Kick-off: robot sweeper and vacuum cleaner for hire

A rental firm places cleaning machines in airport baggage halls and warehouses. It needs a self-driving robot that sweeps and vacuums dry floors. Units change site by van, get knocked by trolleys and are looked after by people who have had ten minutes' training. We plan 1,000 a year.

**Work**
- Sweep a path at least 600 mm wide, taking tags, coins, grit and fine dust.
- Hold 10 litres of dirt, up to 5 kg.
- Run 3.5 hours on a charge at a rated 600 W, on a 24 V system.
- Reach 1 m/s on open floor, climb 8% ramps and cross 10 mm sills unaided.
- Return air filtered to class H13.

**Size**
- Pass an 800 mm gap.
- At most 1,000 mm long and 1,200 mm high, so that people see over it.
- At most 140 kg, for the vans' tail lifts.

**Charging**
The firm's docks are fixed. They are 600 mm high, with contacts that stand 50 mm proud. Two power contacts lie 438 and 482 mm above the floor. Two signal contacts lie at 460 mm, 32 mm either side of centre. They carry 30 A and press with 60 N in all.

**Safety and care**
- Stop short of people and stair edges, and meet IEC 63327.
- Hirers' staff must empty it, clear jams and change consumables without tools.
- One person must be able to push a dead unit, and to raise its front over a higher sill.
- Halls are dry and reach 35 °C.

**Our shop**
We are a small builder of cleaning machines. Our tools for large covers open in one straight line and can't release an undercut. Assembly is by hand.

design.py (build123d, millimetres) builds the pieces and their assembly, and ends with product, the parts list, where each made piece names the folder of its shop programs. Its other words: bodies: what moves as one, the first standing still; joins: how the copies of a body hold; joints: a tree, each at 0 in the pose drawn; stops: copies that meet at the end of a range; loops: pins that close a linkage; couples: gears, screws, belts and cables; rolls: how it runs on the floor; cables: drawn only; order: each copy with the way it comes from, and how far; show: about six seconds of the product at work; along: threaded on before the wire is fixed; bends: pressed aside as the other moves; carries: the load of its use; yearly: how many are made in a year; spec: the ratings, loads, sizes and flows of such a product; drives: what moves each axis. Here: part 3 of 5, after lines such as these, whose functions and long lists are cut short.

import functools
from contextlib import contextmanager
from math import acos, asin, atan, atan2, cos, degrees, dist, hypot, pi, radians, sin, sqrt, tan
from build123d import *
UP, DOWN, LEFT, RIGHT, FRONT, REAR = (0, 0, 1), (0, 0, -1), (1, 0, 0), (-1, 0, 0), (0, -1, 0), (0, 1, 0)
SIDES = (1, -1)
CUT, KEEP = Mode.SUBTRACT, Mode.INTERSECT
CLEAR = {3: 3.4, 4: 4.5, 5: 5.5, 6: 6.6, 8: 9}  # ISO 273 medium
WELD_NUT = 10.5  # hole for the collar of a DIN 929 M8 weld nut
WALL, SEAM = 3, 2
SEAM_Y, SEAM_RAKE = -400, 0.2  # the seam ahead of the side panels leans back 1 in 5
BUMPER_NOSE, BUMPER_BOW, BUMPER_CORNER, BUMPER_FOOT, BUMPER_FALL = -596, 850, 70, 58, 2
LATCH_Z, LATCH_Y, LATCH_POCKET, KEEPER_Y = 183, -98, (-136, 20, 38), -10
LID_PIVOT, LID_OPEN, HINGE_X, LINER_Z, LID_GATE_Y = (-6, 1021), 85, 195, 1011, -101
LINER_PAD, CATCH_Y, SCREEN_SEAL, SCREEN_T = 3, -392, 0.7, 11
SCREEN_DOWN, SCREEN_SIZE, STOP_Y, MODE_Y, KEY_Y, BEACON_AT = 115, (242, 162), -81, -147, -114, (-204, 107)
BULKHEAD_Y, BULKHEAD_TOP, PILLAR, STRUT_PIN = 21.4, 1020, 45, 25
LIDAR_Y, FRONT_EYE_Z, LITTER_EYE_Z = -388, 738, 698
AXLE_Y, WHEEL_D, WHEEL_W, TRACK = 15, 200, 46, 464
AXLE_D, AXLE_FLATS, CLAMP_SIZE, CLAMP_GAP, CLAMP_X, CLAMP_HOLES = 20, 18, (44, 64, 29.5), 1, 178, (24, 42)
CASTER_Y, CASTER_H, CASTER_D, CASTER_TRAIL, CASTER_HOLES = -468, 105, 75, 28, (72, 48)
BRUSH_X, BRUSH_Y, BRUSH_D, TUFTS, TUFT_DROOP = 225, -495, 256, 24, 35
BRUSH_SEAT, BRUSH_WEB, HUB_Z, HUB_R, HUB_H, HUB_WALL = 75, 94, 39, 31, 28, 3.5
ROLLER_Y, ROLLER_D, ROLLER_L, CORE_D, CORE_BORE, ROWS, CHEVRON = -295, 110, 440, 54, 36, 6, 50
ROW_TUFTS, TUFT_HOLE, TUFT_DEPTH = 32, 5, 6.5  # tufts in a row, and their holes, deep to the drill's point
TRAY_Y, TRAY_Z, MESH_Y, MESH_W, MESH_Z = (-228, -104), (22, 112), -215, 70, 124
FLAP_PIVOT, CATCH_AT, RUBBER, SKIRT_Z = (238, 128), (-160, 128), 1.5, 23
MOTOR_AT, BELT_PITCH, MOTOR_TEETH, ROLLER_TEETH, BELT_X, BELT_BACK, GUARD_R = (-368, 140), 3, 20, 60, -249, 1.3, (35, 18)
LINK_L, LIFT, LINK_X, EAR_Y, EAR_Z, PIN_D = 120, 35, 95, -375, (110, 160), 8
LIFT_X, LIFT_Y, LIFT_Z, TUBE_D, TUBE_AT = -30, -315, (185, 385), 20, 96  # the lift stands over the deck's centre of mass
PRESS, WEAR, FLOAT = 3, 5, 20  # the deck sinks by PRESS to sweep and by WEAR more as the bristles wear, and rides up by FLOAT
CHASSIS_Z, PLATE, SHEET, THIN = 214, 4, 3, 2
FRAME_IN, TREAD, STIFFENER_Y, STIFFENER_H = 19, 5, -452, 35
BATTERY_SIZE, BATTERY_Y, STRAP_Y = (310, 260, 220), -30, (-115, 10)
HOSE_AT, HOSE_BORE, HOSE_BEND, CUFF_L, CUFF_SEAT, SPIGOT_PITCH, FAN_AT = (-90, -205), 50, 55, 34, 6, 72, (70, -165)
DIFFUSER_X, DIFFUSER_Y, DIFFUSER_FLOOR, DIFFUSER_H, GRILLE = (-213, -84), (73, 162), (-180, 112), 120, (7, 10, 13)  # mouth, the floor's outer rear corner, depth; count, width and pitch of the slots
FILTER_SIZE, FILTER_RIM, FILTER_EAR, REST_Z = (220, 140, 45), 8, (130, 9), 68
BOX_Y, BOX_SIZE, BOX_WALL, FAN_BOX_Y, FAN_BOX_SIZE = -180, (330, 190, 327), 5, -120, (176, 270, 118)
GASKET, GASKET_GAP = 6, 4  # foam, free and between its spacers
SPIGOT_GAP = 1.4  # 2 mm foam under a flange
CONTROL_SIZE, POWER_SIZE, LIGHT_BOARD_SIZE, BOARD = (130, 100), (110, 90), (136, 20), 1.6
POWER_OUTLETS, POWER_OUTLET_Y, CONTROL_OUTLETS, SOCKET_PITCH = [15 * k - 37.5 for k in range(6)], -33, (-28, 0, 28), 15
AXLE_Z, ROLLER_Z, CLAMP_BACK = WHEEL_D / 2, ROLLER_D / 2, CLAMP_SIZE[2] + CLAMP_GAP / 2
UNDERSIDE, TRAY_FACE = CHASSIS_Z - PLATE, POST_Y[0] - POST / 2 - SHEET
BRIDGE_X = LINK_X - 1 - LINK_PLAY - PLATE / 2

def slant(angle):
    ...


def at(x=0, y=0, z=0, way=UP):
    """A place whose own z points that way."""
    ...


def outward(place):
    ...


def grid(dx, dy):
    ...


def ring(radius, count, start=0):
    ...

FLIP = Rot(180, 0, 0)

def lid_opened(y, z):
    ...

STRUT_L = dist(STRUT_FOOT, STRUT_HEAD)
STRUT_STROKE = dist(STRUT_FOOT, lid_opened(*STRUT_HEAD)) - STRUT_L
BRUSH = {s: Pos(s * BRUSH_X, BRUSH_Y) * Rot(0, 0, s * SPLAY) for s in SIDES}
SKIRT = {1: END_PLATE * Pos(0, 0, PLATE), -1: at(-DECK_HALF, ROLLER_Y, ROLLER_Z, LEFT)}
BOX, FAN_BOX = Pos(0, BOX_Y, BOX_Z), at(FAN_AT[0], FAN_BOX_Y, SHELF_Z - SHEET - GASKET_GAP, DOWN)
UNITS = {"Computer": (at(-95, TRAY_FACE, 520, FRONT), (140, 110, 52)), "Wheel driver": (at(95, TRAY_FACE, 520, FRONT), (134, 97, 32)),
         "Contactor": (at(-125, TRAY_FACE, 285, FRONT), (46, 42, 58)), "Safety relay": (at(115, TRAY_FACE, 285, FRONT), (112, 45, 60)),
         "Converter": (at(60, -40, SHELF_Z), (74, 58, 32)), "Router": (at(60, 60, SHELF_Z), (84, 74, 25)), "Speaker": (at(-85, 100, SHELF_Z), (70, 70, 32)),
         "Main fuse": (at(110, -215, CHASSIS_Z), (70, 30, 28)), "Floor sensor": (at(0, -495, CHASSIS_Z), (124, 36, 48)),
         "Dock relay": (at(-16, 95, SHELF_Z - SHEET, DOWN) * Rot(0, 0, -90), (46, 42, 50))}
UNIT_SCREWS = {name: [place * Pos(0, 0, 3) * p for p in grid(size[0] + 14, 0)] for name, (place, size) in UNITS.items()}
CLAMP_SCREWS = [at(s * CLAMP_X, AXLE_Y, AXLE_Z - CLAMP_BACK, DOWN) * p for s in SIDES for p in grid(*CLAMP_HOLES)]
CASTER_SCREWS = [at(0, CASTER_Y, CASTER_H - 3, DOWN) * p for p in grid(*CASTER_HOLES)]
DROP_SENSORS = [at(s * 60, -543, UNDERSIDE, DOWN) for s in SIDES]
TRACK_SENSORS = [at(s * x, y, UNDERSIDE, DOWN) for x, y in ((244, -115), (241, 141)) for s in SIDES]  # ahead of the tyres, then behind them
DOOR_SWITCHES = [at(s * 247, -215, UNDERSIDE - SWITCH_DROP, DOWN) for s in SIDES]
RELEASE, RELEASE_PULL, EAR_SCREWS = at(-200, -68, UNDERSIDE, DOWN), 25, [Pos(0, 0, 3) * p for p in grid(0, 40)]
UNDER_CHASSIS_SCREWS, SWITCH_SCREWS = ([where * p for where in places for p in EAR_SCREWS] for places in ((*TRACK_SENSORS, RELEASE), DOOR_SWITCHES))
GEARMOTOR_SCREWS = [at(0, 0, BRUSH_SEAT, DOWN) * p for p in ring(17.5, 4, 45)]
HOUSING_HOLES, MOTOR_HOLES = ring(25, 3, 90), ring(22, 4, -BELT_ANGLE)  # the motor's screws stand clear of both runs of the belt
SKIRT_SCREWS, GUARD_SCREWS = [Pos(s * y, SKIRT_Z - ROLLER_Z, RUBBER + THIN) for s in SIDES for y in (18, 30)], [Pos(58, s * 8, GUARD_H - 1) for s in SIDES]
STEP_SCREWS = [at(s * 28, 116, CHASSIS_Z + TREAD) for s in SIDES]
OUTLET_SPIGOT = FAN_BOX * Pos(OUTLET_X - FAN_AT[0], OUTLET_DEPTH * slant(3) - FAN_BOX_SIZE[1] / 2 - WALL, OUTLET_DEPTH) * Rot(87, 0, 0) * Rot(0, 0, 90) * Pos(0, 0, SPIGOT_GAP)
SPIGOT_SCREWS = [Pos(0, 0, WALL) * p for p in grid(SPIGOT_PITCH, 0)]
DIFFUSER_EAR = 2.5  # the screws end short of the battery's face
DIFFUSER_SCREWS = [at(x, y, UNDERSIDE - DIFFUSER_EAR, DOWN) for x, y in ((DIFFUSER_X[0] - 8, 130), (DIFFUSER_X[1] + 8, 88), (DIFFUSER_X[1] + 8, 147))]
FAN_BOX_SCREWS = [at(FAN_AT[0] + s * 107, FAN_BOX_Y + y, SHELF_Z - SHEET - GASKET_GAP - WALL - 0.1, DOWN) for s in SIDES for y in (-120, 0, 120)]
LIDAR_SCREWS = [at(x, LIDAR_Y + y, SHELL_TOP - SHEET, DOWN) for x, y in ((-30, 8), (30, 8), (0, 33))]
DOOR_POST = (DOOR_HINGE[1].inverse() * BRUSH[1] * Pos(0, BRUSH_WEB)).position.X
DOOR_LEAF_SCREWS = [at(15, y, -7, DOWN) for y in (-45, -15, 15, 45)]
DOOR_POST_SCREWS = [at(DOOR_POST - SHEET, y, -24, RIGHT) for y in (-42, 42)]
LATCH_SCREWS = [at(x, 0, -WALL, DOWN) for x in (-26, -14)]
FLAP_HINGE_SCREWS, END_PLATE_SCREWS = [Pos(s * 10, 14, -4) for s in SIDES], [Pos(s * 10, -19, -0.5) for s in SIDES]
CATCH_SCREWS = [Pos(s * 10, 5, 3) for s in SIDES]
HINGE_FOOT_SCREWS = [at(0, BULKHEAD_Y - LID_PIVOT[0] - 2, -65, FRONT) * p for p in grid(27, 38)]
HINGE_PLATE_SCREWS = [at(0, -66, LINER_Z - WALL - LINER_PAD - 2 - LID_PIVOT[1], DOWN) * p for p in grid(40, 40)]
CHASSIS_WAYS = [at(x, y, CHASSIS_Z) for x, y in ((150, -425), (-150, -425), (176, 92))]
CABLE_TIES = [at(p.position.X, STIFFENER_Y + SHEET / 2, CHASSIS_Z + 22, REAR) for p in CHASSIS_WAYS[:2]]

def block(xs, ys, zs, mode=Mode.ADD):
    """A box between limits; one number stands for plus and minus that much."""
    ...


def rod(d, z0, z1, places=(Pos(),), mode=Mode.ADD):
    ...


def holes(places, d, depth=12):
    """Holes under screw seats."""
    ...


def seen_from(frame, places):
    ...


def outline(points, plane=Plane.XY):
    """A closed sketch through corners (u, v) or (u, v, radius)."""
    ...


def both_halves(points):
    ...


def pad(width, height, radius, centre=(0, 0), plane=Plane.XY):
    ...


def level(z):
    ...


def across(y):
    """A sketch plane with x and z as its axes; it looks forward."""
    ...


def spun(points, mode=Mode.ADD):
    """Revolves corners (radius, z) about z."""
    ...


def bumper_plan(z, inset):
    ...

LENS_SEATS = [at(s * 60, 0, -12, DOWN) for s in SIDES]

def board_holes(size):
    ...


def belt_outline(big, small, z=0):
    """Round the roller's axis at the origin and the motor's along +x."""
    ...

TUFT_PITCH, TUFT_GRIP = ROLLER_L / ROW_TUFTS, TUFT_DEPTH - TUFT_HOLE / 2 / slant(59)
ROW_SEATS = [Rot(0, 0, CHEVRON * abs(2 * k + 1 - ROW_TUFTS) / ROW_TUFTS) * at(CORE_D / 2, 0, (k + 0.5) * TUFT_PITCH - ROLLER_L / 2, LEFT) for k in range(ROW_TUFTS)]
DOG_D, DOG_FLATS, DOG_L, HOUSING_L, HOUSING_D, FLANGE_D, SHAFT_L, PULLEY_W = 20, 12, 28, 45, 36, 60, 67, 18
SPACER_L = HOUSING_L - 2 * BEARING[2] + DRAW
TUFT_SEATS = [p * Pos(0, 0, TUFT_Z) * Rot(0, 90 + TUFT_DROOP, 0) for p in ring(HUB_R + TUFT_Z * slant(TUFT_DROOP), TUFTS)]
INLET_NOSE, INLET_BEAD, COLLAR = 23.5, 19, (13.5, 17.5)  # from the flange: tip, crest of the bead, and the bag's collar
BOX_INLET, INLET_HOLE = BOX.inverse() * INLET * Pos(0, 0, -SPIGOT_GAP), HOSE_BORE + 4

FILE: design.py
def fan_box_body(grow):
    """Drawn upside down: the room inside (grow 0), or that and the wall (grow WALL)."""
    length, width, depth = FAN_BOX_SIZE
    with BuildPart() as part:
        extrude(pad(length + 2 * grow, width + 2 * grow, 25 + grow), depth + grow, taper=3)
        fillet(part.edges().group_by(Axis.Z)[-1], 10 + grow)
        block(length / 2 + 50, width / 2 + 50, (-20, grow))
        fillet(part.faces().filter_by(Axis.Z).sort_by(Axis.Z)[1].inner_wires()[0].edges(), 6 - grow)
    return part.part


FAN_LEAD, FAN_OUTLET = at(55, 105, FAN_BOX_SIZE[2] + WALL), FAN_BOX.inverse() * OUTLET_SPIGOT * Pos(0, 0, -SPIGOT_GAP)


def make_fan_box():
    with BuildPart() as part:
        add(fan_box_body(WALL))
        block(FAN_BOX_SIZE[0] / 2 + 26, FAN_BOX_SIZE[1] / 2 + 18, (-5, 200), KEEP)
        add(fan_box_body(0), mode=CUT)
        holes(seen_from(FAN_BOX, FAN_BOX_SCREWS), 5.5)
        holes([FAN_LEAD], 16)
        rod(45, -12, 4, [at(*FAN_OUTLET.position, FRONT)], CUT)
        holes([FAN_OUTLET * p for p in SPIGOT_SCREWS], 5)
    return part.part


def make_fan_box_gasket():
    with BuildPart() as part:
        for grow, mode in ((14.5, Mode.ADD), (6, CUT)):
            extrude(pad(FAN_BOX_SIZE[0] + 2 * grow, FAN_BOX_SIZE[1] + 2 * grow, 25 + grow), GASKET, mode=mode)
    return part.part


def make_fan_box_liner():
    with BuildPart() as part:
        extrude(pad(FAN_BOX_SIZE[0] - 44, FAN_BOX_SIZE[1] - 84, 12), 10)
    return part.part


GRILLE_LEAN, GRILLE_L = degrees(atan2(DIFFUSER_Y[1] - DIFFUSER_FLOOR[1], DIFFUSER_H)), hypot(DIFFUSER_Y[1] - DIFFUSER_FLOOR[1], DIFFUSER_H)
GRILLE_FACE = Pos((DIFFUSER_FLOOR[0] + DIFFUSER_X[1]) / 2 - 2, (DIFFUSER_Y[1] + DIFFUSER_FLOOR[1]) / 2, UNDERSIDE - DIFFUSER_H / 2) * Rot(90 - GRILLE_LEAN, 0, 0)


def diffuser_plan(inset, depth=0):
    """A level section. The outer wall leans away from the tyre, and the rear one is the grille."""
    walls = ((DIFFUSER_X[0], (DIFFUSER_FLOOR[0] - DIFFUSER_X[0]) / DIFFUSER_H, 1), (DIFFUSER_X[1], slant(1), -1), (DIFFUSER_Y[0], slant(1), 1), (DIFFUSER_Y[1], slant(GRILLE_LEAN), -1))
    x0, x1, y0, y1 = (edge + way * (lean * depth + inset * hypot(1, lean)) for edge, lean, way in walls)
    return pad(x1 - x0, y1 - y0, 4 - inset, ((x0 + x1) / 2, (y0 + y1) / 2))


def diffuser_body(inset):
    with BuildPart() as part:
        loft([level(UNDERSIDE - depth) * diffuser_plan(inset, depth) for depth in (-inset, DIFFUSER_H - inset)], ruled=True)
    return part.part


def make_diffuser():
    """The exhaust strikes its floor, and leaves through a foam pad and nearly four times the hose's area, against the rear skirt and over the swept lane."""
    count, width, pitch = GRILLE
    x, y, _ = GRILLE_FACE.position
    with BuildPart() as part:
        add(diffuser_body(0))
        for seat in DIFFUSER_SCREWS:
            inward = 3 if seat.position.X < x else -3
            extrude(pad(22, 18, 5, (seat.position.X + inward, seat.position.Y), level(UNDERSIDE)), -DIFFUSER_EAR, taper=2)
        add(diffuser_body(THIN), mode=CUT)
        for k in range(count):
            centre = (pitch * (k - (count - 1) / 2), 0)
            loft([pad(width - 2 * less, GRILLE_L - 24 - 2 * less, 2 - less, centre, Plane(Pos(0, 0, rise) * GRILLE_FACE)) for rise, less in ((-1, 0), (7, 0.5))], ruled=True, mode=CUT)
        holes(DIFFUSER_SCREWS, CLEAR[4])
    return part.part


def make_diffuser_pad():
    """Open-cell filter foam, 20 pores an inch: it evens the flow and damps the fan's whine."""
    with BuildPart() as part:
        extrude(pad(GRILLE[0] * GRILLE[2] - 2, GRILLE_L - 18, 3), GASKET)
    return part.part


def circuit_board(size, mounts):
    with BuildPart() as part:
        block(size[0] / 2, size[1] / 2, (0, BOARD))
        rod(3.2, 0, BOARD, mounts, CUT)
    return part.part


def make_control_board():
    return circuit_board(CONTROL_SIZE, board_holes(CONTROL_SIZE))


def make_power_board():
    return circuit_board(POWER_SIZE, board_holes(POWER_SIZE))


def make_light_board():
    return circuit_board(LIGHT_BOARD_SIZE, [Pos(p.position.X, 0) for p in LENS_SEATS])


def stack(*steps, bore=0):
    """Round steps (diameter, from, to) along z."""
    with BuildPart() as part:
        for step in steps:
            rod(*step)
        if bore:
            rod(bore, -500, 500, mode=CUT)
    return part.part


def hexagon(flats, z0, z1, mode=Mode.ADD):
    extrude(outline([(flats / sqrt(3) * cos(k * pi / 3), flats / sqrt(3) * sin(k * pi / 3)) for k in range(6)], level(z0)), z1 - z0, mode=mode)


def make_screw(d, length):
    """ISO 7380 button heads to M6, ISO 4762 at M8, pan heads on thread-forming screws."""
    head, height, key = {2.9: (5.5, 2.4, 2), 3: (5.7, 1.65, 2), 3.5: (6.6, 2.9, 2.5), 4: (7.6, 2.2, 2.5), 5: (9.5, 2.75, 3), 6: (10.5, 3.3, 4), 8: (13, 8, 6)}[d]
    with BuildPart() as part:
        spun([(0, -length), (d / 2 - 0.4, -length), (d / 2, 0.4 - length), (d / 2, 0), (head / 2, 0), (head / 2, height, 0.8 if d == 8 else 0.85 * min(height, head / 3.4)), (0, height)])
        hexagon(key, height * 0.4, height, CUT)
    return part.part


def make_flanged_screw(length):
    """ISO 7380-2 M4"""
    with BuildPart() as part:
        add(make_screw(4, length))
        rod(9.4, 0, 0.8)
    return part.part


def make_countersunk_screw():
    """ISO 10642 M4x12"""
    with BuildPart() as part:
        spun([(0, -12), (1.6, -12), (2, -11.6), (2, -2.48), (4.48, 0), (0, 0)])
        hexagon(2.5, -1.5, 0, CUT)
    return part.part


def make_nut(d, flats, height):
    with BuildPart() as part:
        hexagon(flats, 0, height)
        rod(d, 0, height, mode=CUT)
    return part.part


def make_weld_nut():
    with BuildPart() as part:
        hexagon(14, 0, 6.5)
        rod(WELD_NUT - 0.1, -0.9, 0)
        rod(8, -1, 7, mode=CUT)
    return part.part


def make_slot_nut():
    with BuildPart() as part:
        extrude(outline(both_halves([(3.9, -0.5), (3.9, -2.2), (7.8, -2.2), (7.8, -4.8), (5, -7.6)]), Plane.XZ), 8, both=True)
        holes([Pos()], 6)
    return part.part


def make_pillar():
    with BuildPart() as part:
        hexagon(7, 0, PILLAR)
        rod(4, -6, 0)
        rod(4, 30, 50, mode=CUT)
    return part.part


def make_clevis_pin(grip):
    return stack((12, 0, 2), (PIN_D, -grip, 0), (6, -grip - 0.75, -grip), (PIN_D, -grip - 2.5, -grip - 0.75))


def make_grommet(plate):
    return stack((35, 0, 2), (30, -plate, 0), (33, -plate - 1.5, -plate), bore=24)


FAN_CORES = {7: -2.5, 3: 4}  # diameter and offset in the grommet


def make_sealing_grommet():
    with BuildPart() as part:
        add(stack((20, 0, 2), (17, -WALL, 0), (18, -WALL - 1.5, 0.5 - WALL)))
        for d, x in FAN_CORES.items():
            rod(d, -6, 3, [Pos(x, 0)], CUT)
    return part.part

def make_cable_tie():
    """On a stand-off that snaps into a 6.5 hole."""
    reach = CHASSIS_WAYS[0].position.Y - CABLE_TIES[0].position.Y
    with BuildPart() as part:
        spun([(0, -SHEET - 5), (2, -SHEET - 5), (3.8, -SHEET - 0.1), (3.2, -SHEET - 0.1), (3.2, 0), (7, 0), (7, 1.5), (2.4, 1.5), (2.4, reach - 3.5), (0, reach - 3.5)])
        for grow, mode in ((1.3, Mode.ADD), (0, CUT)):
            extrude(pad(19 + 2 * grow, 6 + 2 * grow, 9, (0, reach), Plane.XZ), 2.5, both=True, mode=mode)
    return part.part


def make_e_clip():
    with BuildPart() as part:
        add(stack((12, 0, 0.7), bore=6))
        block((0, 7), 2.6, 1, CUT)
    return part.part


def make_hub_stator():
    """Axle, stator and brake of a hub motor; z points outward from the wheel's middle."""
    with BuildPart() as part:
        add(stack((AXLE_D, -76, 19), (30, -31, -17), (148, -17, 15)))
        for s in SIDES:
            block(12, (s * AXLE_FLATS / 2, s * 12), (-80, -31), CUT)
    return part.part


def make_hub_rotor():
    half = WHEEL_W / 2
    with BuildPart() as part:
        spun([(15.05, -half), (82, -half, 2), (82, half, 2), (0, half), (0, 19.2), (10.05, 19.2), (10.05, 15.2), (75, 15.2), (75, -17.2), (15.05, -17.2)])
        rod(7, half - 2, half, ring(70, 6), CUT)
    return part.part


def make_tyre():
    with BuildPart() as part:
        spun([(82, -WHEEL_W / 2), (WHEEL_D / 2, -WHEEL_W / 2, 9), (WHEEL_D / 2, WHEEL_W / 2, 9), (82, WHEEL_W / 2)])
    return part.part


def make_caster_plate():
    with BuildPart() as part:
        extrude(pad(92, 68, 8, plane=level(CASTER_H)), -3)
        add(stack((60, CASTER_H - 13, CASTER_H - 3), (14, CASTER_H - 20, CASTER_H - 3), (24, CASTER_H - 22, CASTER_H - 19.1)))
        rod(CLEAR[8], CASTER_H - 3, CASTER_H, grid(*CASTER_HOLES), CUT)
    return part.part


def make_caster_fork():
    axle = at(0, CASTER_TRAIL, CASTER_D / 2, LEFT)
    with BuildPart() as part:
        add(stack((62, CASTER_H - 19, CASTER_H - 13.05), bore=14.1))
        for x in (-19.2, 16.2):
            extrude(outline([(-22, CASTER_H - 18), (24, CASTER_H - 18), (CASTER_TRAIL + 13, 26, 9), (CASTER_TRAIL - 8, 26, 9)], Plane.YZ.offset(x)), 3)
        rod(10, -23, 23, [axle])
    return part.part


def make_caster_wheel():
    with BuildPart() as part:
        spun([(5.05, -16), (12, -16), (12, -10), (26, -10), (26, -15), (CASTER_D / 2, -15, 6), (CASTER_D / 2, 15, 6), (26, 15), (26, 10), (12, 10), (12, 16), (5.05, 16)])
    return part.part


def make_gearmotor():
    """Its face is z = 0 and its shaft points down."""
    with BuildPart() as part:
        add(stack((22, -2.5, 0), (42, 0, 42), (40, 42, 98), (34, 98, 110)))
        rod(10.1, -3, 20, mode=CUT)
        rod(16, 14, 20.2, mode=CUT)
        rod(4, 0, 9, ring(17.5, 4, 45), CUT)
    return part.part


def make_gearmotor_shaft():
    tip = HUB_Z + HUB_WALL - BRUSH_SEAT - SHEET
    with BuildPart() as part:
        add(stack((10, tip, 20), (15.8, 14.1, 20)))
        for s in SIDES:
            block(6, (s * 4, s * 6), (tip, tip + 20), CUT)
        rod(4, tip, tip + 11, mode=CUT)
    return part.part


def make_tuft():
    """Its root is melted to a head inside the hub. It is drawn as the floor bends it: straight, it reaches 12 lower, which is its pressure and its allowance for wear."""
    thin, thick = 2.54, 4.8
    lift, _, length = (TUFT_SEATS[0].inverse() * Pos(BRUSH_D / 2, 0, 0.92 * thick - HUB_Z)).position
    with BuildPart() as part:
        spun([(0, -HUB_WALL - 1.6), (3.4, -HUB_WALL - 1.6), (3.4, -HUB_WALL - 0.15), (thin, -HUB_WALL - 0.15), (thin, 3), (0, 3)])
        for u in (0, 0.25, 0.55, 1):
            with BuildSketch(Plane((lift * u * u * (3 - u) / 2, 0, 3 + (length - 3) * u)).rotated((0, degrees(atan(1.5 * lift * u * (2 - u) / length)), 0))):
                Circle(thin + (thick - thin) * u)
        loft(ruled=True)
    return part.part


def make_bristle_row():
    """One chevron of tufts, which spread until their tips meet. Each is folded round a wire staple and rammed into its hole; the staples are left off"""
    trim, half = (ROLLER_D - CORE_D) / 2 - 0.1, TUFT_HOLE / 2 + 0.2
    with BuildPart() as tuft:
        extrude(outline(both_halves([(half, 0.1), (TUFT_PITCH / 2 + 0.6, trim)]), Plane.YZ), half, both=True)
        rod(TUFT_HOLE + 0.06, 0.1 - TUFT_GRIP, 1)
    with BuildPart() as part, Locations(*ROW_SEATS):
        add(tuft.part)
    return part.part


def make_roller_motor():
    with BuildPart() as part:
        add(stack((25, 0, 2.5), (57, -96, 0), (48, -110, -96)))
        rod(8.1, -100, 3, mode=CUT)
        rod(31, -86.1, -11.9, mode=CUT)
        rod(4, -9, 0, MOTOR_HOLES, CUT)
    return part.part


def make_roller_rotor():
    with BuildPart() as part:
        add(stack((8, -98, 30), (30, -86, -12)))
        block(5, (3.5, 5), (8, 31), CUT)
    return part.part


def pulley_radius(teeth):
    """Over the tips of a 3GT pulley."""
    return teeth * BELT_PITCH / 2 / pi - 0.38


def make_pulley(teeth, bore, flat, hub=0, flange=0):
    radius = pulley_radius(teeth)
    with BuildPart() as part:
        rod(2 * radius, -PULLEY_W / 2, PULLEY_W / 2)
        rod(1.8, -8, 8, ring(radius - 0.25, teeth, 180 / teeth), CUT)
        if hub:
            rod(16, PULLEY_W / 2, PULLEY_W / 2 + hub)
        for s in SIDES if flange else ():
            rod(2 * (radius + flange), s * 8, s * PULLEY_W / 2)
        rod(bore, -20, 20, mode=CUT)
        block(3.5, (flat, bore / 2 + 1), PULLEY_W / 2)
    return part.part


def make_belt():
    with BuildPart() as part:
        for back, mode in ((BELT_BACK, Mode.ADD), (0.02, CUT)):
            extrude(belt_outline(pulley_radius(ROLLER_TEETH) + back, pulley_radius(MOTOR_TEETH) + back), 7.5, both=True, mode=mode)
    return part.part


def fork_end(d, z0, z1, slot):
    """A round end with a cross hole at z = 0, slit for a lug."""
    rod(d, z0, z1)
    block(PLATE / 2 + 0.2, d, slot, CUT)
    rod(PIN_D + 0.1, -d, d, [at(way=LEFT)], CUT)


def make_actuator():
    """Hangs from its upper pin."""
    with BuildPart() as part:
        fork_end(20, -20, 9, (-16, 10))
        extrude(pad(78, 40, 19, (19, 0), level(-20)), -32)
        rod(32, -146, -52)
        rod(36, -122, -52, [Pos(38, 0)])
        rod(20.1, -147, -56, mode=CUT)
    return part.part


def make_actuator_rod():
    with BuildPart() as part:
        fork_end(20, -9, 96, (-10, FLOAT + 16))
    return part.part


def strut_eye():
    rod(15, -3.3, 3.3, [at(way=LEFT)])
    block(3.3, 4, (0, 14))
    rod(PIN_D + 0.1, -4, 4, [at(way=LEFT)], CUT)


STRUT_TUBE = 118


def make_strut_tube():
    with BuildPart() as part:
        strut_eye()
        rod(6, 13, 25)
        rod(15, 24, STRUT_TUBE)
        rod(12.1, 26, STRUT_TUBE - 6, mode=CUT)
        rod(5.9, 26, STRUT_TUBE, mode=CUT)
    return part.part


def make_strut_rod():
    piston = STRUT_L - STRUT_TUBE + 6 + STRUT_STROKE
    with BuildPart() as part:
        strut_eye()
        rod(5.8, 13, piston)
        rod(12, piston, piston + 5)
    return part.part


def make_hinge_arm():
    """The lid hinge's foot and folded links, about the pivot that they make together"""
    foot = BULKHEAD_Y - LID_PIVOT[0]
    with BuildPart() as part:
        extrude(pad(38, 52, 4, (0, -65), across(foot)), 2)
        extrude(outline([(foot - 1, -82), (-36, -72, 8), (-34, -50), (-4, 2), (4, -2), (-16, -48), (foot - 1, -50)], Plane.YZ), 7, both=True)
        rod(11, -7, 7, [at(way=LEFT)])
        rod(7, -8.5, 8.5, [at(0, y, z, LEFT) for y, z in ((-27, -63), (-17, -34), (-4, -66), (14, -65))])
        y, z = lid_opened(LID_PIVOT[0] + 9, LID_PIVOT[1] - 6)
        rod(4, -9.6, 9.6, [at(0, y - LID_PIVOT[0], z - LID_PIVOT[1], LEFT)])  # the open stop
        rod(5.1, -9, 9, [at(way=LEFT)], CUT)
        holes(HINGE_FOOT_SCREWS, CLEAR[4], 3)
    return part.part


def make_hinge_plate():
    top = LINER_Z - WALL - LINER_PAD - LID_PIVOT[1]
    with BuildPart() as part:
        extrude(pad(54, 54, 5, (0, -66), level(top)), -2)
        for x in (-9.6, 7.1):
            extrude(outline([(-78, top - 1), (-74, top - 12), (-28, top - 12), (-12, -8), (-4, -4), (11, -4), (11, -1), (5, 0), (3, 6, 3), (-8, 5), (-30, top - 1)], Plane.YZ.offset(x)), 2.5)
        block(8, (-72, -32), (top - 12, top - 10))
        rod(5, -11, 11, [at(way=LEFT)])
        holes(HINGE_PLATE_SCREWS, 4.2, 3)
        for x, y in ((s * 19, y) for s in SIDES for y in (-71, -61)):
            extrude(pad(9, 4.5, 3, (x, y), level(top)), -2, mode=CUT)
    return part.part


def make_door_hinge_post():
    with BuildPart() as part:
        extrude(outline([(-1, 0), (1, 0), (1, -12), (DOOR_POST + 2, -17), (DOOR_POST + 2, -32), (DOOR_POST, -32), (DOOR_POST, -16), (-1, -11)], Plane.XZ), 54, both=True)
        rod(8, -54, 54, [at(way=FRONT)])
        block(6, 30.1, (-9, 6), CUT)
        rod(4, -54, 54, [at(way=FRONT)])
        rod(9, -SHEET - 6, -SHEET, DOOR_POST_SCREWS)
        holes(DOOR_POST_SCREWS, 4)
    return part.part


def make_door_hinge_leaf():
    with BuildPart() as part:
        block((5, 23), 54, (-7, -5))
        extrude(outline([(0, 0), (0, -3), (5, -7), (7, -5), (3, 0)], Plane.XZ), 30, both=True)
        rod(8, -30, 30, [at(way=FRONT)])
        rod(4.1, -31, 31, [at(way=FRONT)], CUT)
        holes(DOOR_LEAF_SCREWS, 4.2, 3)
    return part.part


def make_latch_base():
    """On the floor of the door's recess; the lever's pin is 6 above it."""
    with BuildPart() as part:
        extrude(pad(38, 24, 4, (-14, 0)), 9.5)
        block((-6, 6), 8.1, 10, CUT)
        rod(3, -11, 11, [at(0, 0, 6, FRONT)])
        rod(3, -11.5, -WALL, LATCH_SCREWS, CUT)
    return part.part


def make_latch_lever():
    """Drawn stretched, 4 longer than it is free, with the narrow end of its keyhole under the keeper's head. Pulled 6 further, it lifts off."""
    reach = KEEPER_Y - LATCH_Y
    with BuildPart() as part:
        extrude(outline([(-4, 2.5, 3), (reach + 10, 2.5), (reach + 22, 8), (reach + 22, 11), (reach - 25, 14, 150), (-4, 9.5, 3)], Plane.XZ), 8, both=True)
        rod(3.1, -9, 9, [at(0, 0, 6, FRONT)], CUT)
        rod(10.6, 0, 15, [Pos(reach - 6, 0)], CUT)
        extrude(pad(12, 6, 3, (reach - 3.3, 0)), 15, mode=CUT)
        extrude(pad(16.6, 10.6, 6, (reach - 3, 0), level(7)), 8, mode=CUT)
    return part.part


def make_flap_hinge_base():
    with BuildPart() as part:
        block(16, (6, 20), (-7, -4))
        for s in SIDES:
            block((s * 8.1, s * 16), (0, 8), (-5, -1))
            rod(9, s * 8.1, s * 16, [at(way=LEFT)])
        rod(4, -16, 16, [at(way=LEFT)])
        block(16, (3.5, 6), (-4, 7))
        holes(FLAP_HINGE_SCREWS, CLEAR[4], 4)
    return part.part


def make_flap_hinge_leaf():
    with BuildPart() as part:
        block(16, (-25, -9), (-2.5, -0.5))
        block(8, (-10, 0), (-2.5, 3.5))
        rod(6.8, -8, 8, [at(way=LEFT)])
        rod(4.1, -9, 9, [at(way=LEFT)], CUT)
        holes(END_PLATE_SCREWS, CLEAR[4], 4)
    return part.part


def make_catch_base():
    with BuildPart() as part:
        extrude(pad(28, 20, 2, (0, 2)), 3)
        add(stack((9, 3, 5), (5, 5, 7.3), (9, 7.3, 8.5)))
        holes(CATCH_SCREWS, CLEAR[3], 4)
    return part.part


def make_catch_tongue():
    with BuildPart() as part:
        extrude(pad(11, 38, 4, (0, -13), level(5.1)), 2.1)
        block(5.5, (-29, -27), (7, 16))
        rod(5.1, 0, 9, mode=CUT)
    return part.part


def make_hatch_hinge_base():
    """Bonded under the well's roof; x is the pivot."""
    with BuildPart() as part:
        for s in SIDES:
            extrude(outline([(-2.5, 2.5, 2), (2.5, 2.5, 2), (2.8, -9), (9.8, -9), (9.6, -20), (-2.5, -14)], Plane.YZ.offset(s * 54)), 3, both=True)
        rod(3, -54, 54, [at(way=LEFT)])
    return part.part


def make_hatch_hinge_leaf():
    """Its knuckle clips onto the pin."""
    with BuildPart() as part:
        rod(5.6, -50.9, 50.9, [at(way=LEFT)])
        for s in SIDES:
            block((s * 38, s * 50.9), (-16, 0), (-1, 2.95))
        rod(3.1, -52, 52, [at(way=LEFT)], CUT)
        block(52, 1.3, (-4, 0), CUT)
    return part.part


def make_hatch_latch():
    """Stands on the well's floor; its mouth is z = 0. A push on the hatch frees it, and its spring lifts the edge."""
    with BuildPart() as part:
        block(6, (0, 12), (-22, 0))
        block(2.5, (4.5, 12), (-4, 0), CUT)
    return part.part


def make_hatch_striker():
    with BuildPart() as part:
        extrude(pad(32, 8, 2), -5)
        block(1.5, 2, (-12, -5))
    return part.part


def make_isolator():
    with BuildPart() as part:
        extrude(pad(72, 72, 7), 8)
        add(stack((52, -36, 0), (58, 8, 11)))
        rod(10, -50, -36, grid(26, 0))
        rod(10.1, -10, 12, mode=CUT)
        rod(16, -10.2, -5, mode=CUT)
        rod(CLEAR[4], 0, 8, grid(55, 55), CUT)
    return part.part


def make_isolator_knob():
    with BuildPart() as part:
        add(stack((15.8, -10, -5.1), (10, -10, 12), (46, 11.1, 15)))
        extrude(pad(46, 15, 7, plane=level(15)), 13, taper=4)
    return part.part


def make_unit(name, fins=0):
    """A bought box with two ears, and a row of sockets low on each long side."""
    length, width, height = UNITS[name][1]
    with BuildPart() as part:
        extrude(pad(length, width, 3), height)
        extrude(pad(length + 26, min(width - 8, 30), 3), 3)
        for k in range(fins):
            block(((k + 0.75) * length / (fins + 1) - length / 2, (k + 1.25) * length / (fins + 1) - length / 2), width, (height - 8, height), CUT)
        with Locations((0, 0, 14)), GridLocations(SOCKET_PITCH, width, 1 + 2 * int((length / 2 - 8) / SOCKET_PITCH), 2):
            Box(9, 4, 10, mode=CUT)
        rod(CLEAR[4], 0, 3, grid(length + 14, 0), CUT)
    return part.part


def eared_box(length, height):
    """A small bought case with two ears."""
    with BuildPart() as part:
        extrude(pad(length, 28, 2), height)
        extrude(pad(14, 52, 3), 3)
        holes(EAR_SCREWS, CLEAR[4])
    return part.part


def make_track_sensor():
    with BuildPart() as part:
        add(eared_box(18, 16))
        rod(8, 15, 16, grid(0, 12), CUT)
    return part.part


def make_door_switch():
    """Slots in its ears set the gap to the magnet."""
    with BuildPart() as part:
        add(eared_box(26, 13))
        for seat in EAR_SCREWS:
            extrude(pad(CLEAR[4] + 4, CLEAR[4], 3, (0, seat.position.Y)), 3, mode=CUT)
    return part.part


def make_door_magnet():
    with BuildPart() as part:
        extrude(pad(25, 13, 2), 13)
    return part.part


RELEASE_ROD = at(0, 0, 13, RIGHT)


def make_release_base():
    with BuildPart() as part:
        add(eared_box(64, 20))
        rod(8.1, -28, 33, [RELEASE_ROD], CUT)
        rod(11, -28, RELEASE_PULL - 24, [RELEASE_ROD], CUT)
    return part.part


def make_release_knob():
    with BuildPart() as part:
        spun([(0, -28), (5.4, -28), (5.4, -24), (4, -24), (4, 50), (11, 53), (11, 60, 3), (0, 60)])
    return part.part


def make_battery():
    length, width, height = BATTERY_SIZE
    with BuildPart() as part:
        extrude(pad(length, width, 6), height)
        fillet(part.edges().group_by(Axis.Z)[-1], 4)
        rod(20, height, height + 12, [Pos(s * 115, width / 2 - 30) for s in SIDES])
    return part.part


def make_filter_mesh():
    with BuildPart() as part:
        with BuildSketch():
            Rectangle(424, MESH_W - 6)
            with GridLocations(14, 12, 29, 4):
                Rectangle(12, 10, mode=CUT)  # the weave
        extrude(amount=0.5)
    return part.part


def make_exhaust_filter():
    """All air passes it on its way out of the dust box. Its ears stand on the box's floor, at z = 0, and set the squeeze of its gasket."""
    length, width, height = FILTER_SIZE
    with BuildPart() as part:
        extrude(pad(length, width, 6, plane=level(GASKET_GAP)), height)
        extrude(pad(2 * FILTER_EAR[0] + 22, 40, 3, plane=level(GASKET_GAP)), FILTER_EAR[1] - GASKET_GAP)
        rod(20, 0, GASKET_GAP, grid(2 * FILTER_EAR[0], 0))
        extrude(pad(length - 2 * FILTER_RIM, width - 2 * FILTER_RIM, 3), 18, mode=CUT)
        for k in range(-12, 13):
            block((k * 8 - 3, k * 8 + 3), width / 2 - FILTER_RIM - 1, (0, GASKET_GAP + height), CUT)  # the pleats
        rod(5, 0, FILTER_EAR[1], grid(2 * FILTER_EAR[0], 0), CUT)
    return part.part


def make_fan():
    """Its inlet is on top, at z = 0; the air leaves through ports round the skirt."""
    with BuildPart() as part:
        spun([(20, 0), (65, 0, 8), (65, -46, 4), (42, -46), (42, -100, 5), (0, -100), (0, -90.2), (19.5, -90.2), (19.5, -51.8), (5.05, -51.8), (5.05, -42), (62, -42), (62, -3, 5), (20, -3)])
        for p in ring(74, 3, 90):
            extrude(Plane(p * Pos(0, 0, -12)) * pad(21, 16, 4), 3)
        rod(CLEAR[4], -13, -8, ring(76, 3, 90), CUT)
        rod(20, -8, 8, [p * Pos(0, 0, -30) * Rot(0, 90, 0) for p in ring(63, 6)], CUT)
    return part.part


def make_impeller():
    with BuildPart() as part:
        add(stack((38, -90, -52), (10, -52, -20), (112, -24, -22)))
        with Locations(*(p * Pos(0, 0, -15) * Rot(0, 0, 35) for p in ring(38, 9))):
            Box(36, 1.5, 16)
    return part.part


def make_fan_mount():
    with BuildPart() as part:
        rod(15, -15, 0)
        holes([Pos(), at(0, 0, -15, DOWN)], 4, 6)
    return part.part


def make_dust_bag():
    """It is filled from high on its back, and stands on the bag rest."""
    with BuildPart() as part:
        for inset, mode in ((0, Mode.ADD), (1, CUT)):
            extrude(pad(BOX_SIZE[0] - 44 - 2 * inset, BOX_SIZE[1] - 48 - 2 * inset, 12 - inset, (0, 8), level(REST_Z + inset)), 250 - 2 * inset, mode=mode)
        extrude(pad(76, 76, 8, plane=Plane(BOX_INLET).offset(SPIGOT_GAP - COLLAR[0])), COLLAR[0] - COLLAR[1])
        rod(HOSE_BORE - 0.6, -INLET_NOSE, 0, [BOX_INLET], CUT)
    return part.part


def hose_line(first, last, riser_y, *corners):
    """From an upright spigot's cuff, by a riser, to the cuff of one that looks to the rear."""
    start, end, way = *((p * Pos(0, 0, CUFF_SEAT + CUFF_L)).position for p in (first, last)), outward(last)
    return [start, *(Vector(start.X, y, z) for y, z in corners), end + way * ((riser_y - end.Y) / way.Y), end]


def make_hose(line):
    """Its ribs are drawn on the first run only"""
    count = int((line[1].Z - line[0].Z - HOSE_BEND - 12) / 15)
    with BuildPart() as part:
        with BuildLine():
            FilletPolyline(*(p - line[0] for p in line), radius=HOSE_BEND)
        with BuildSketch():
            Circle(27.4)
            Circle(HOSE_BORE / 2 + 1.2, mode=CUT)
        sweep()
        spun([(26.8, 4), *(p for k in range(count) for p in ((27.5, 4 + k * 15), (29.4, 11.5 + k * 15))), (27.5, 4 + count * 15), (26.8, 4 + count * 15)])
    return part.part


def make_hose_clamp():
    with BuildPart() as part:
        add(stack((55.6, 0, 9), bore=54))
        block((27.3, 35), 9, (0, 9))
    return part.part


def make_contact_edge():
    """A cap closes each end."""
    with BuildPart() as part:
        loft([bumper_plan(BUMPER_FOOT + z, -out) for z, out in ((-7, 4), (-3, 8.5), (10, 8.5), (16, 3))], ruled=True)
        block(400, (-700, SEAM_Y - 42), 200, CUT)
        loft([bumper_plan(BUMPER_FOOT + z, -out) for z, out in ((-6, 3), (-2, 7), (8, 7), (13, 2))], ruled=True)
        loft([bumper_plan(z, -0.05) for z in (30, 90)], ruled=True, mode=CUT)
        block(400, (SEAM_Y - 12, 0), 200, CUT)
    return part.part


def make_lidar():
    with BuildPart() as part:
        spun([(0, 0), (41, 0), (41, 30, 2), (35, 32), (41, 98), (43, 98), (43, 109, 3), (0, 109)])
        rod(4, 0, 9, [Pos(p.position.X, p.position.Y - LIDAR_Y) for p in LIDAR_SCREWS], CUT)
    return part.part


def make_depth_camera():
    with BuildPart() as part:
        extrude(pad(90, 25, 12.5), 25)
        rod(9, 24, 25, [Pos(x, 0) for x in (-30, -12, 14, 30)], CUT)
        rod(3, 0, 6, grid(45, 0), CUT)
    return part.part


def make_camera_module():
    with BuildPart() as part:
        extrude(pad(30, 30, 3), 12)
        spun([(0, 12), (8, 12), (8, 27, 4), (0, 27)])
        rod(3, 0, 6, grid(22, 0), CUT)
    return part.part


def make_touchscreen():
    with BuildPart() as part:
        extrude(pad(SCREEN_SIZE[0] + 14, SCREEN_SIZE[1] + 14, 6), -3)
        extrude(pad(232, 146, 3), -SCREEN_T)
    return part.part


def make_stop_switch():
    with BuildPart() as part:
        add(stack((19, -30, 0), (22, 0, 7)))
        rod(10.1, -10, 8, mode=CUT)
        rod(14, -14, -6, mode=CUT)
    return part.part


def make_stop_button():
    with BuildPart() as part:
        spun([(0, -9), (6.9, -9), (6.9, -6), (5, -6), (5, 11), (13, 11), (16, 13), (16, 19.5, 2.5), (0, 20.5)])
    return part.part


def make_key_switch():
    with BuildPart() as part:
        add(stack((19, -24, 0), (22, 0, 3)))
        block(1, 4, (3, 8))
        extrude(pad(22, 16, 5, (0, 15), Plane.YZ), 2, both=True)
        with Locations(at(0, 0, 28, FRONT)):
            Torus(8, 0.8)
    return part.part


def make_beacon_lens():
    ribs = [p for k in range(6) for p in ((25 - k * 0.15, 6 + k * 7), (24 - k * 0.15, 10 + k * 7))]
    with BuildPart() as part:
        spun([(22, 4), (25, 4), *ribs, (24, 52, 3), (0, 53), (0, 50), (21, 49), (22, 10)])
    return part.part


# ================================================================ Parts list
BLACK, GLOSS, SLATE, COATED, BRIGHT = "#1d1e20 plastic", "#1b1a1a paint", "#252b2d plastic", "black paint", "stainless steel"
MADE = {
    ("ABS", "#d48a1e paint"): ["Front shell"],
    ("ABS", GLOSS): ["Sensor brow", "Left panel", "Right panel"],
    ("ABS", SLATE): ["Lid", "Lid liner", "Rear top"],
    ("ABS", BLACK): ["Bumper", "Front boss", "Corner boss", "Seam strip", "Lap disc", "Rear housing", "Left door", "Right door", "Keeper pocket", "Hatch well", "Tub", "Dust cover",
                     "Debris tray", "Roller core", "Drive plug", "Belt guard", "Spigot", "Bag inlet", "Fan box", "Diffuser", "Door stop", "Door lap"],
    ("PA6-GF30", BLACK): ["Brush hub"],
    ("HDPE", "dark grey plastic"): ["Dust box"],
    ("PC", "#2ee6b0 plastic"): ["Status lens"],
    ("PC", "clear"): ["Power hatch"],
    ("acetal (POM)", BLACK): ["Dock plate"],
    ("brass C260", "brass"): ["Power contact", "Signal contact"],
    ("mild steel S235", COATED): ["Chassis plate", "Chassis stiffener", "Battery stop", "Wheel carrier", "Caster bridge", "Brush bracket", "Foot step", "Tip guard", "Lift mast", "Deck hood", "Deck floor",
                                  "Deck baffle", "Left deck side", "Right deck side", "Deck ear", "Lift lug", "End plate", "Skirt strip", "Mesh frame", "Bulkhead", "Bulkhead gusset", "Handle", "Handle foot",
                                  "Bumper stay", "Scoop plate", "Mesh guide"],
    ("mild steel S235", "zinc steel"): ["Left frame", "Right frame", "Battery strap", "Shelf", "Electronics tray", "Top plate", "Handle plate", "Sensor bracket", "Rear camera bracket", "Strut bracket",
                                        "Lift link", "Flap strip", "Strike plate", "Torque tube", "Head bracket", "Bag rest"],
    ("aluminium 6063-T6", "aluminium"): ["Upright", "Rail"],
    ("aluminium 6061-T6", "aluminium"): ["Axle clamp", "Bearing housing", "Idler plug", "Idler cap"],
    ("stainless steel 303", BRIGHT): ["Drive shaft"],
    ("rubber NR", "#c8483a rubber"): ["Front flap", "Side skirt"],
    ("TPU", "#c8483a rubber"): ["Scoop"],
    ("ABS", "light grey plastic"): ["Loom plate"],
    ("foam", "black foam"): ["Screen gasket", "Strap pad", "Floor gasket", "Cover gasket", "Fan seal", "Fan box gasket", "Fan box liner", "Filter gasket", "Spigot gasket", "Diffuser pad"],
    ("FR4", "green plastic"): ["Control board", "Power board", "Light board"],
}
PIECES = {name: {"folder": name.lower().replace(" ", "_"), "material": material, "finish": finish} for (material, finish), names in MADE.items() for name in names}
PITCH = {3: 0.5, 4: 0.7, 5: 0.8, 6: 1, 8: 1.25}


def thread(d, places, z0, z1, male=False):
    return [{"male": male, "d": d, "pitch": PITCH.get(d, 1), "from": tuple((p * Pos(0, 0, z0)).position), "to": tuple((p * Pos(0, 0, z1)).position)} for p in places]


def sold(what, *parts):
    """A bought unit and its parts: name, material, finish, grams and threads."""
    for name, material, finish, grams, *threads in parts:
        PIECES[name] = {"bought": what, "material": material, "finish": finish, "grams": grams, **({"threads": sum(threads, [])} if threads else {})}


HERE = [Pos()]
PIECES |= {name: {"bought": what} for name, what in {
    "Clinch nut": "CLINCH M4", "Clinch nut M6": "CLINCH M6", "Standoff": "STANDOFF M3x10", "Contact stud": "STUD M4x16", "Nut M4": "ISO4032 M4", "Thin nut M4": "ISO4035 M4", "Insert": "INSERT M5x10", "E-clip": "DIN6799 6",
    "Mesh magnet": "MAGNET 12x4"}.items()}
sold("ball bearing 6001-2RS, 12 x 28 x 8", ("Bearing inner ring", "steel", "steel", 7), ("Bearing outer ring", "steel", "steel", 15))
sold("8 inch hub servo motor 24 V 250 W, 9 N m rated, 22 N m peak, 200 rpm, 1024-line encoder, 12 N m spring brake with hand release by cable",
     ("Hub motor stator", "steel", "steel", 2300), ("Hub motor rotor", "aluminium", "dark grey paint", 1600), ("Drive tyre", "rubber", "grey rubber", 520))
sold("pull knob with detent and two Bowden cables, 25 mm stroke", ("Brake release base", "PA6", BLACK, 120), ("Brake release knob", "steel", "red paint", 40))
sold("swivel caster 75 mm, polyurethane, 100 kg", ("Caster plate", "steel", "zinc steel", 260), ("Caster fork", "steel", "zinc steel", 240), ("Caster wheel", "polyurethane", "grey plastic", 170))
sold("planetary gear motor 42 mm 24 V 20 W 30:1, 1.2 N m at 120 rpm, with encoder and suppression capacitors",
     ("Side brush gearmotor", "steel", "steel", 620, thread(4, ring(17.5, 4, 45), 0, 9)), ("Side brush shaft", "steel", "steel", 40, thread(4, [Pos(0, 0, HUB_Z + HUB_WALL - BRUSH_SEAT - SHEET)], 0, 11)))
sold("brushless motor 57 mm 24 V 150 W, 0.48 N m at 3000 rpm, with Hall encoder and built-in driver", ("Roller motor", "aluminium", COATED, 900, thread(4, MOTOR_HOLES, 0, -9)), ("Roller motor rotor", "steel", "steel", 350))
sold("linear actuator 24 V, self-locking lead screw, 500 N, 50 mm stroke, 10 mm/s, limit switches and potentiometer", ("Lift actuator", "aluminium", "aluminium", 750), ("Lift actuator rod", "steel", BRIGHT, 150))
sold("brushless vacuum motor and blower 24 V 400 W, 18000 rpm, with built-in driver and Hall encoder", ("Vacuum fan", "aluminium", "aluminium", 1150), ("Fan impeller", "aluminium", "aluminium", 350))
sold("timing pulley 3GT, 60 teeth, 12 mm D-bore", ("Roller pulley", "aluminium", "aluminium", 115))
sold("flanged timing pulley 3GT, 20 teeth, 8 mm D-bore", ("Motor pulley", "aluminium", "aluminium", 10))
sold("toothed belt 348-3GT-15", ("Roller belt", "rubber", "black rubber", 14))
sold("gas spring 6/15, 100 N", ("Gas strut tube", "steel", COATED, 70), ("Gas strut rod", "steel", "chrome", 40))
sold("multi-link lid hinge with friction, stainless", ("Lid hinge arm", BRIGHT, BRIGHT, 170), ("Lid hinge plate", BRIGHT, BRIGHT, 90))
sold("cranked leaf hinge 108 mm", ("Door hinge post", "steel", COATED, 70, thread(4, DOOR_POST_SCREWS, -SHEET, -SHEET - 6)), ("Door hinge leaf", "steel", COATED, 55))
sold("recessed soft draw latch with keeper", ("Latch base", "PA6", BLACK, 9, thread(3, LATCH_SCREWS, -WALL, -11.5)), ("Latch lever", "rubber", "black rubber", 18))
sold("mushroom-headed keeper pin M4 for a draw latch", ("Latch keeper", BRIGHT, BRIGHT, 5, thread(4, HERE, 0, -6, True)))
sold("spring detent hinge 32 mm, 1.2 N m, stainless", ("End plate hinge base", BRIGHT, BRIGHT, 26), ("End plate hinge leaf", BRIGHT, BRIGHT, 22))
sold("turn catch with friction detent, stainless", ("Tray catch base", BRIGHT, BRIGHT, 14), ("Tray catch tongue", BRIGHT, BRIGHT, 8))
sold("clear friction hinge 114 mm", ("Hatch hinge base", "PC", "clear", 4), ("Hatch hinge leaf", "PC", "clear", 4))
sold("push-push latch 12 x 12 x 22, 15 N", ("Hatch latch", "ABS", BLACK, 3))
sold("striker for a push-push latch", ("Hatch striker", "PC", "clear", 2))
sold("battery isolator switch 48 V 300 A with detents", ("Isolator", "PC", "red plastic", 150), ("Isolator knob", "PC", "red plastic", 20))
sold("emergency stop button 19 mm, latching, two NC contacts, 24 V 5 A", ("Stop switch", "steel", "chrome", 30, thread(19, HERE, 0, -14, True)), ("Stop button", "aluminium", "red paint", 15))
sold("yellow stop legend disc 60 mm", ("Stop disc", "ABS", "yellow plastic", 3))
sold("ring-lit push button switch 19 mm, 12 V lamp", ("Mode button", BRIGHT, BRIGHT, 20, thread(19, HERE, 0, -14, True)))
sold("two-pole key switch 19 mm 24 V with key", ("Key switch", "zinc", "chrome", 40, thread(19, HERE, 0, -14, True)))
sold("LED beacon 50 mm 24 V 2 W, amber", ("Beacon base", "ABS", BLACK, 45, thread(19, HERE, 0, -14, True)), ("Beacon lens", "PC", "#f0b000 plastic", 26))
sold("panel nut M19x1", ("Panel nut", "brass", "chrome", 4, thread(19, HERE, 0, 3)))
sold("charging socket 24 mm 30 V 40 A with pilot contact and cap", ("Charging socket", "PA6", BLACK, 45, thread(24, HERE, 0, -14, True)))
sold("panel nut M24x1", ("Socket nut", "PA6", BLACK, 2, thread(24, HERE, 0, 4)))
sold("infrared drop sensor M18, 24 V, NPN", ("Drop sensor", "PBT", "yellow plastic", 25, thread(18, HERE, 0, -12, True)))
sold("sensor nut M18x1", ("Sensor nut", "brass", "chrome", 5, thread(18, HERE, 0, 4)))
sold("infrared drop sensor 18 x 28 x 16, 24 V, NPN", ("Track sensor", "PBT", BLACK, 20))
sold("magnetic safety switch, two reed contacts, 24 V, assured on at 5 mm and off at 15", ("Door switch", "PBT", BLACK, 20))
sold("coded magnet for a safety switch, 25 x 13 x 13", ("Door magnet", "PBT", BLACK, 10))
sold("LiFePO4 battery 25.6 V 100 Ah in a steel case, with BMS protection, thermistor, CAN, a key input and a charge port fused at 40 A", ("Battery", "steel", "#2d4f86 paint", 25000))
sold("embedded AI computer 12 V 30 W with inertial unit", ("Computer", "aluminium", "dark grey paint", 1300))
sold("dual hub servo driver 24 V 2 x 30 A, CAN", ("Wheel driver", "aluminium", COATED, 450))
sold("DC contactor 24 V 100 A with coil suppression", ("Contactor", "PBT", BLACK, 230))
sold("configurable two-channel safety relay 24 V 6 A, six inputs, four safety contacts, three floating signal outputs, with reset and timed muting", ("Safety relay", "PA6", "yellow plastic", 240))
sold("two-pole DC relay 24 V 50 A with keyed plugs", ("Dock relay", "PBT", BLACK, 160))
sold("DC converter 24 V to 12 V 10 A", ("Converter", "aluminium", "aluminium", 300))
sold("LTE and Wi-Fi router 12 V 5 W with internal antennas", ("Router", "ABS", "light grey plastic", 150))
sold("boxed loudspeaker 8 ohm 10 W", ("Speaker", "ABS", BLACK, 180))
sold("fuse 80 A 32 V in a covered holder", ("Main fuse", "PA6", "red plastic", 90))
sold("solid-state line sensor 12 V 2 W, 100 degrees, with two switching outputs for its stop field", ("Floor sensor", "ABS", "grey plastic", 160))
sold("HEPA H13 filter cassette 220 x 140 x 45", ("Exhaust filter", "ABS", "white plastic", 280))
sold("3D lidar, 32 beams, 12 V 12 W, Ethernet", ("Lidar", "aluminium", "#151517 paint", 850, thread(4, [Pos(p.position.X, p.position.Y - LIDAR_Y) for p in LIDAR_SCREWS], 0, 9)))
sold("stereo depth camera 90 x 25 x 25, USB 5 V 2 W", ("Depth camera", "aluminium", "dark grey paint", 75, thread(3, grid(45, 0), 0, 6)))
sold("colour camera module with wide lens, USB 5 V 1 W", ("Colour camera", "aluminium", COATED, 30, thread(3, grid(22, 0), 0, 6)))
sold("touchscreen module 10.1 inch 12 V 6 W", ("Touchscreen", "glass", "#14171b paint", 620))
sold("rubber safety contact edge, NC switch 24 V, self-adhesive", ("Contact edge", "rubber", "black rubber", 110))
sold("nylon bristle tuft 5 mm", ("Side brush tuft", "nylon bristle", "#141414 plastic", 3))
sold(f"nylon bristle, {ROW_TUFTS} staple-set tufts of {TUFT_HOLE} mm", ("Roller bristle row", "nylon bristle", "#2c2c2e plastic", 25))
sold("stainless filter mesh 0.5 mm, cut to size", ("Filter mesh", BRIGHT, BRIGHT, 35))
sold("nonwoven dust bag 10 l with a card collar and rubber eye", ("Dust bag", "fabric", "white fabric", 70))
sold("antistatic wire-reinforced PU stretch hose 50 mm with cuffs", ("Suction hose", "TPU", "grey rubber", 460), ("Exhaust hose", "TPU", "grey rubber", 180), ("Hose cuff", "TPU", "black rubber", 12))
sold("worm hose clamp 40-60 mm", ("Hose clamp", BRIGHT, BRIGHT, 22))
sold("rubber mount 15 x 15, M4 both ends", ("Fan mount", "rubber", "black rubber", 8, thread(4, [Pos(), at(0, 0, -15, DOWN)], 0, -6)))
for t in (SHEET, PLATE):
    sold(f"rubber grommet for a 30 mm hole in {t} mm", (f"Grommet {t} mm", "rubber", "black rubber", 4))
sold("sealing grommet for a 16 mm hole, cables of 7 and 3 mm", ("Sealing grommet", "rubber", "black rubber", 2))
sold("stand-off cable tie for strain relief, 6.5 mm hole", ("Cable tie", "PA6", BLACK, 2))
sold("ring terminal M4", ("Ring terminal", "copper", "tin", 0.35))
sold("rubber blanking plug for a 10 mm hole", ("Blanking plug", "rubber", "black rubber", 1))
sold("knurled thumb screw M4x25, DIN 464", ("Thumb screw", BRIGHT, BRIGHT, 10, thread(4, HERE, 0, -25, True)))
sold("knurled thumb screw M4x12, DIN 464", ("Short thumb screw", BRIGHT, BRIGHT, 9, thread(4, HERE, 0, -12, True)))
sold("weld nut M8 DIN 929", ("Weld nut", "mild steel S235", COATED, 6, thread(8, HERE, 0, 6.5)))
sold("slot nut M6 for an 8 mm slot", ("Slot nut", "steel", "zinc steel", 9, thread(6, HERE, -0.5, -7.6)))
sold("rivet nut M4", ("Rivet nut", "steel", "zinc steel", 2, thread(4, HERE, 0, -10)))
PIECES["Countersunk screw M4x12"] = {"bought": "ISO10642 M4x12 with nylon patch"}
sold("hexagon pillar M4 x 45, male and female", ("Pillar", "brass", "brass", 14, thread(4, HERE, 0, -6, True), thread(4, HERE, PILLAR, 30)))
sold("ABS spacer 12 x 4.5 x 10", ("Spacer", "ABS", BLACK, 1))
sold("ABS spacer 12 x 4.5 x 16", ("Long spacer", "ABS", BLACK, 2))
sold("steel spacer 8 x 4.3 x 4", ("Gasket spacer", "steel", "zinc steel", 1))
sold(f"ground spacer sleeve 12.1 x 16 x {SPACER_L}", ("Bearing spacer", "steel", "steel", 20))
sold("wide washer 4.3 x 16 x 1.5", ("End washer", "steel", "zinc steel", 2))
sold("wide washer 8.4 x 24 x 2, ISO 7093", ("Wide washer M8", "steel", "zinc steel", 6))
sold("flanged polymer bush 8 x 10 x 5", ("Link bush", "acetal (POM)", "light grey plastic", 1))
sold("grooved clevis pin 8 x 10", ("Clevis pin", BRIGHT, BRIGHT, 7))
sold("grooved clevis pin 8 x 10.5", ("Link pin", BRIGHT, BRIGHT, 8))
sold("grooved clevis pin 8 x 20.3", ("Actuator pin", BRIGHT, BRIGHT, 11))
sold("magnet catch 30 x 16, 20 N", ("Lid magnet", "steel", "chrome", 20))

# ================================================================ Every copy's place, in the order of assembly
PLACES, JOINS, BODIES, STEPS, MOVING = {}, [], {"frame": []}, [[]], ["frame"]


def place(piece, where, body=None):
    PLACES.setdefault(piece, []).append(where)
    name = f"{piece}-{len(PLACES[piece])}"
    BODIES.setdefault(body or MOVING[-1], []).append(name)
    return name

def step(names, way=None, travel=0, **more):
    STEPS[-1].append({"put": names, **({"from": tuple(way), "travel": travel} if way else {}), **more})
    return names


def fit(piece, where=Pos(), way=None, travel=60, join=None, body=None, **more):
    """Puts one copy in, from a direction, or from the plus (1) or minus (-1) side of its own z."""
    name = place(piece, where, body)
    step([name], outward(where) * way if way in SIDES else way, travel, **more)
    if join:
        JOINS.append([name, *join])
    return name


def fit_all(piece, places, *args, **more):
    return [fit(piece, where, *args, **more) for where in places]


def screws(d, length, seats, flanged=False, travel=0):
    if flanged:
        name = f"Flanged screw M{d}x{length}"
        sold(f"flanged button head screw M{d}x{length} with nylon patch", (name, BRIGHT, BRIGHT, 0.8 + 0.08 * length, thread(d, HERE, 0, -length, True)))
    else:
        name = f"Screw M{d}x{length}" if d in PITCH else f"Tapping screw {d}x{length}"
        PIECES[name] = {"bought": f"{'ISO4762' if d == 8 else 'ISO7380'} M{d}x{length} with nylon patch" if d in PITCH else f"TAPPING {d}x{length}"}
    for way in dict.fromkeys(tuple(round(v, 6) for v in outward(p)) for p in seats):
        step([place(name, p) for p in seats if (outward(p) - way).length < 1e-4], way, travel or length + 4)


@contextmanager
def bench(group, way=None, travel=0, **more):
    """What is built aside and then put in as one."""
    STEPS.append([])
    yield
    steps = STEPS.pop()
    STEPS[-1].append({"group": group, "steps": steps})
    step(["@" + group], way, travel, **more)


@contextmanager
def moving(body):
    MOVING.append(body)
    yield
    MOVING.pop()


def pin(piece, head, grip, *then):
    name = fit(piece, head, path=[tuple(outward(head) * (grip + 6)), *then])
    fit("E-clip", head * Pos(0, 0, -grip - 0.72), Plane(head).x_dir * -1, 12, (name, "snap"))


def bearing(where, way, inner, outer):
    return step([place("Bearing inner ring", where, inner), place("Bearing outer ring", where, outer)], way, 20)


def unit(name):
    fit(name, UNITS[name][0], 1)
    screws(4, 8, UNIT_SCREWS[name])


def clinch_nuts(plate, seats, depth):
    """Pressed into the face that lies so far under the screws' heads."""
    fit_all("Clinch nut", [p * Pos(0, 0, -(depth(p) if callable(depth) else depth)) * FLIP for p in seats], 1, 5, (plate, "press"))


def through(face):
    """From a screw's head to the far side of a 3 mm sheet that lies under this place."""
    return lambda seat: abs((face.inverse() * seat).position.Z + SHEET / 2) + SHEET / 2


def grommets(ways, plate, thickness):
    fit_all(f"Grommet {thickness} mm", ways, 1, 15, (plate, "snap"))


def side_skirt(side):
    fit("Side skirt", SKIRT[side], DOWN, 40)
    fit("Skirt strip", SKIRT[side] * Pos(0, 0, RUBBER), DOWN, 40)
    screws(4, 8 if side > 0 else 10, [SKIRT[side] * p for p in SKIRT_SCREWS])


def wall_spigot(piece, where, wall):
    """Screwed on its gasket through a plastic wall, with washers and nuts inside."""
    seats = [where * p for p in SPIGOT_SCREWS]
    with bench(f"sealed {piece.lower()}", outward(where), 60):
        fit("Spigot gasket", where, -1, 40, (fit(piece, where), "glue"))
    screws(4, 16, seats)
    for part, depth in (("End washer", 0), ("Nut M4", 1.5)):
        fit_all(part, [p * Pos(0, 0, -WALL - SPIGOT_GAP - wall - depth) * FLIP for p in seats], path=[tuple(outward(where) * -30), (0, 0, 130)])


def hose(piece, line, *ends):
    """Each end: its spigot, that one's place, and the body that carries it."""
    cuffs = [fit("Hose cuff", where * Pos(0, 0, CUFF_SEAT), 1, 30, (spigot, "press"), body) for spigot, where, body in ends]
    for cuff, (_, where, body) in zip(cuffs, ends):
        fit("Hose clamp", where * Pos(0, 0, CUFF_SEAT + 8), join=(cuff, "clamp"), body=body, path=[(0, 0, 100), (0, -5, 0), (-300, 0, 0)] if outward(where).Z > 0.9 else [tuple(outward(where) * 30)])
    name = fit(piece, Pos(line[0]), in_place="threaded")
    JOINS.extend([name, cuff, "glue"] for cuff, end in zip(cuffs, ends) if end[2] == "frame")  # all cuffs are bonded to their hoses


HAND = {1: "left", -1: "right"}
WELD = ("Chassis plate-1", "weld")  # MIG fillets
fit("Chassis plate")
with bench("wheel carrier", DOWN, 150):
    fit("Wheel carrier", join=WELD)
    fit_all("Weld nut", [p * Pos(0, 0, -2 * CLAMP_BACK - PLATE) * FLIP for p in CLAMP_SCREWS], UP, 100, ("Wheel carrier-1", "weld"))
with bench("caster bridge", DOWN, 150):
    fit("Caster bridge", join=WELD)
    fit_all("Weld nut", [p * Pos(0, 0, -3 - PLATE) * FLIP for p in CASTER_SCREWS], UP, 120, ("Caster bridge-1", "weld"))
for s in SIDES:
    fit("Brush bracket", BRUSH[s], DOWN, 150, WELD)
    JOINS.append([fit("Tip guard", at(s * 60 - PLATE / 2, way=LEFT), DOWN, 200, WELD), "Wheel carrier-1", "weld"])
    JOINS.append([fit("Bumper stay", at(s * BRIDGE_X - PLATE / 2, way=LEFT), DOWN, 200, WELD), "Caster bridge-1", "weld"])
fit_all("Weld nut", [p * Pos(0, 0, -TREAD - PLATE) * FLIP for p in STEP_SCREWS], DOWN, 40, WELD)
fit("Chassis stiffener", Pos(), UP, 60, WELD)
fit("Battery stop", at(0, BATTERY_Y - BATTERY_SIZE[1] / 2 - 1, CHASSIS_Z, FRONT), UP, 60, WELD)
fit("Lift mast", at(LIFT_X - PLATE / 2, way=LEFT), UP, 60, WELD)
grommets(CHASSIS_WAYS, "Chassis plate-1", PLATE)
fit_all("Cable tie", CABLE_TIES, 1, 10, ("Chassis stiffener-1", "snap"))

for s, way, seats in ((1, LEFT, CLAMP_SCREWS[:4]), (-1, RIGHT, CLAMP_SCREWS[4:])):
    hub = at(s * TRACK / 2, AXLE_Y, AXLE_Z, way)
    fit("Axle clamp", at(s * CLAMP_X, AXLE_Y, AXLE_Z + CLAMP_BACK, DOWN), DOWN, 120)
    step([place("Hub motor stator", hub), place("Hub motor rotor", hub, f"{HAND[s]} wheel"), place("Drive tyre", hub, f"{HAND[s]} wheel")], DOWN, 220)
    fit("Axle clamp", at(s * CLAMP_X, AXLE_Y, AXLE_Z - CLAMP_BACK), DOWN, 120)
    screws(8, 75, seats)  # crosswise, to 20 N m
    face = BRUSH[s] * Pos(0, 0, BRUSH_SEAT + SHEET)
    step([place("Side brush gearmotor", face), place("Side brush shaft", face, f"{HAND[s]} side brush")], path=[(0, 0, 4), (0, -120, 0)])
    screws(4, 8, [BRUSH[s] * p for p in GEARMOTOR_SCREWS])
for seat in DROP_SENSORS:
    fit("Drop sensor", seat, 1)
    fit("Sensor nut", seat * Pos(0, 0, -PLATE) * FLIP, 1)
fit_all("Track sensor", TRACK_SENSORS, 1)
fit_all("Spacer", [at(p.position.X, p.position.Y, UNDERSIDE, DOWN) for p in SWITCH_SCREWS], 1)
fit_all("Door switch", DOOR_SWITCHES, 1)
screws(4, 16, SWITCH_SCREWS)
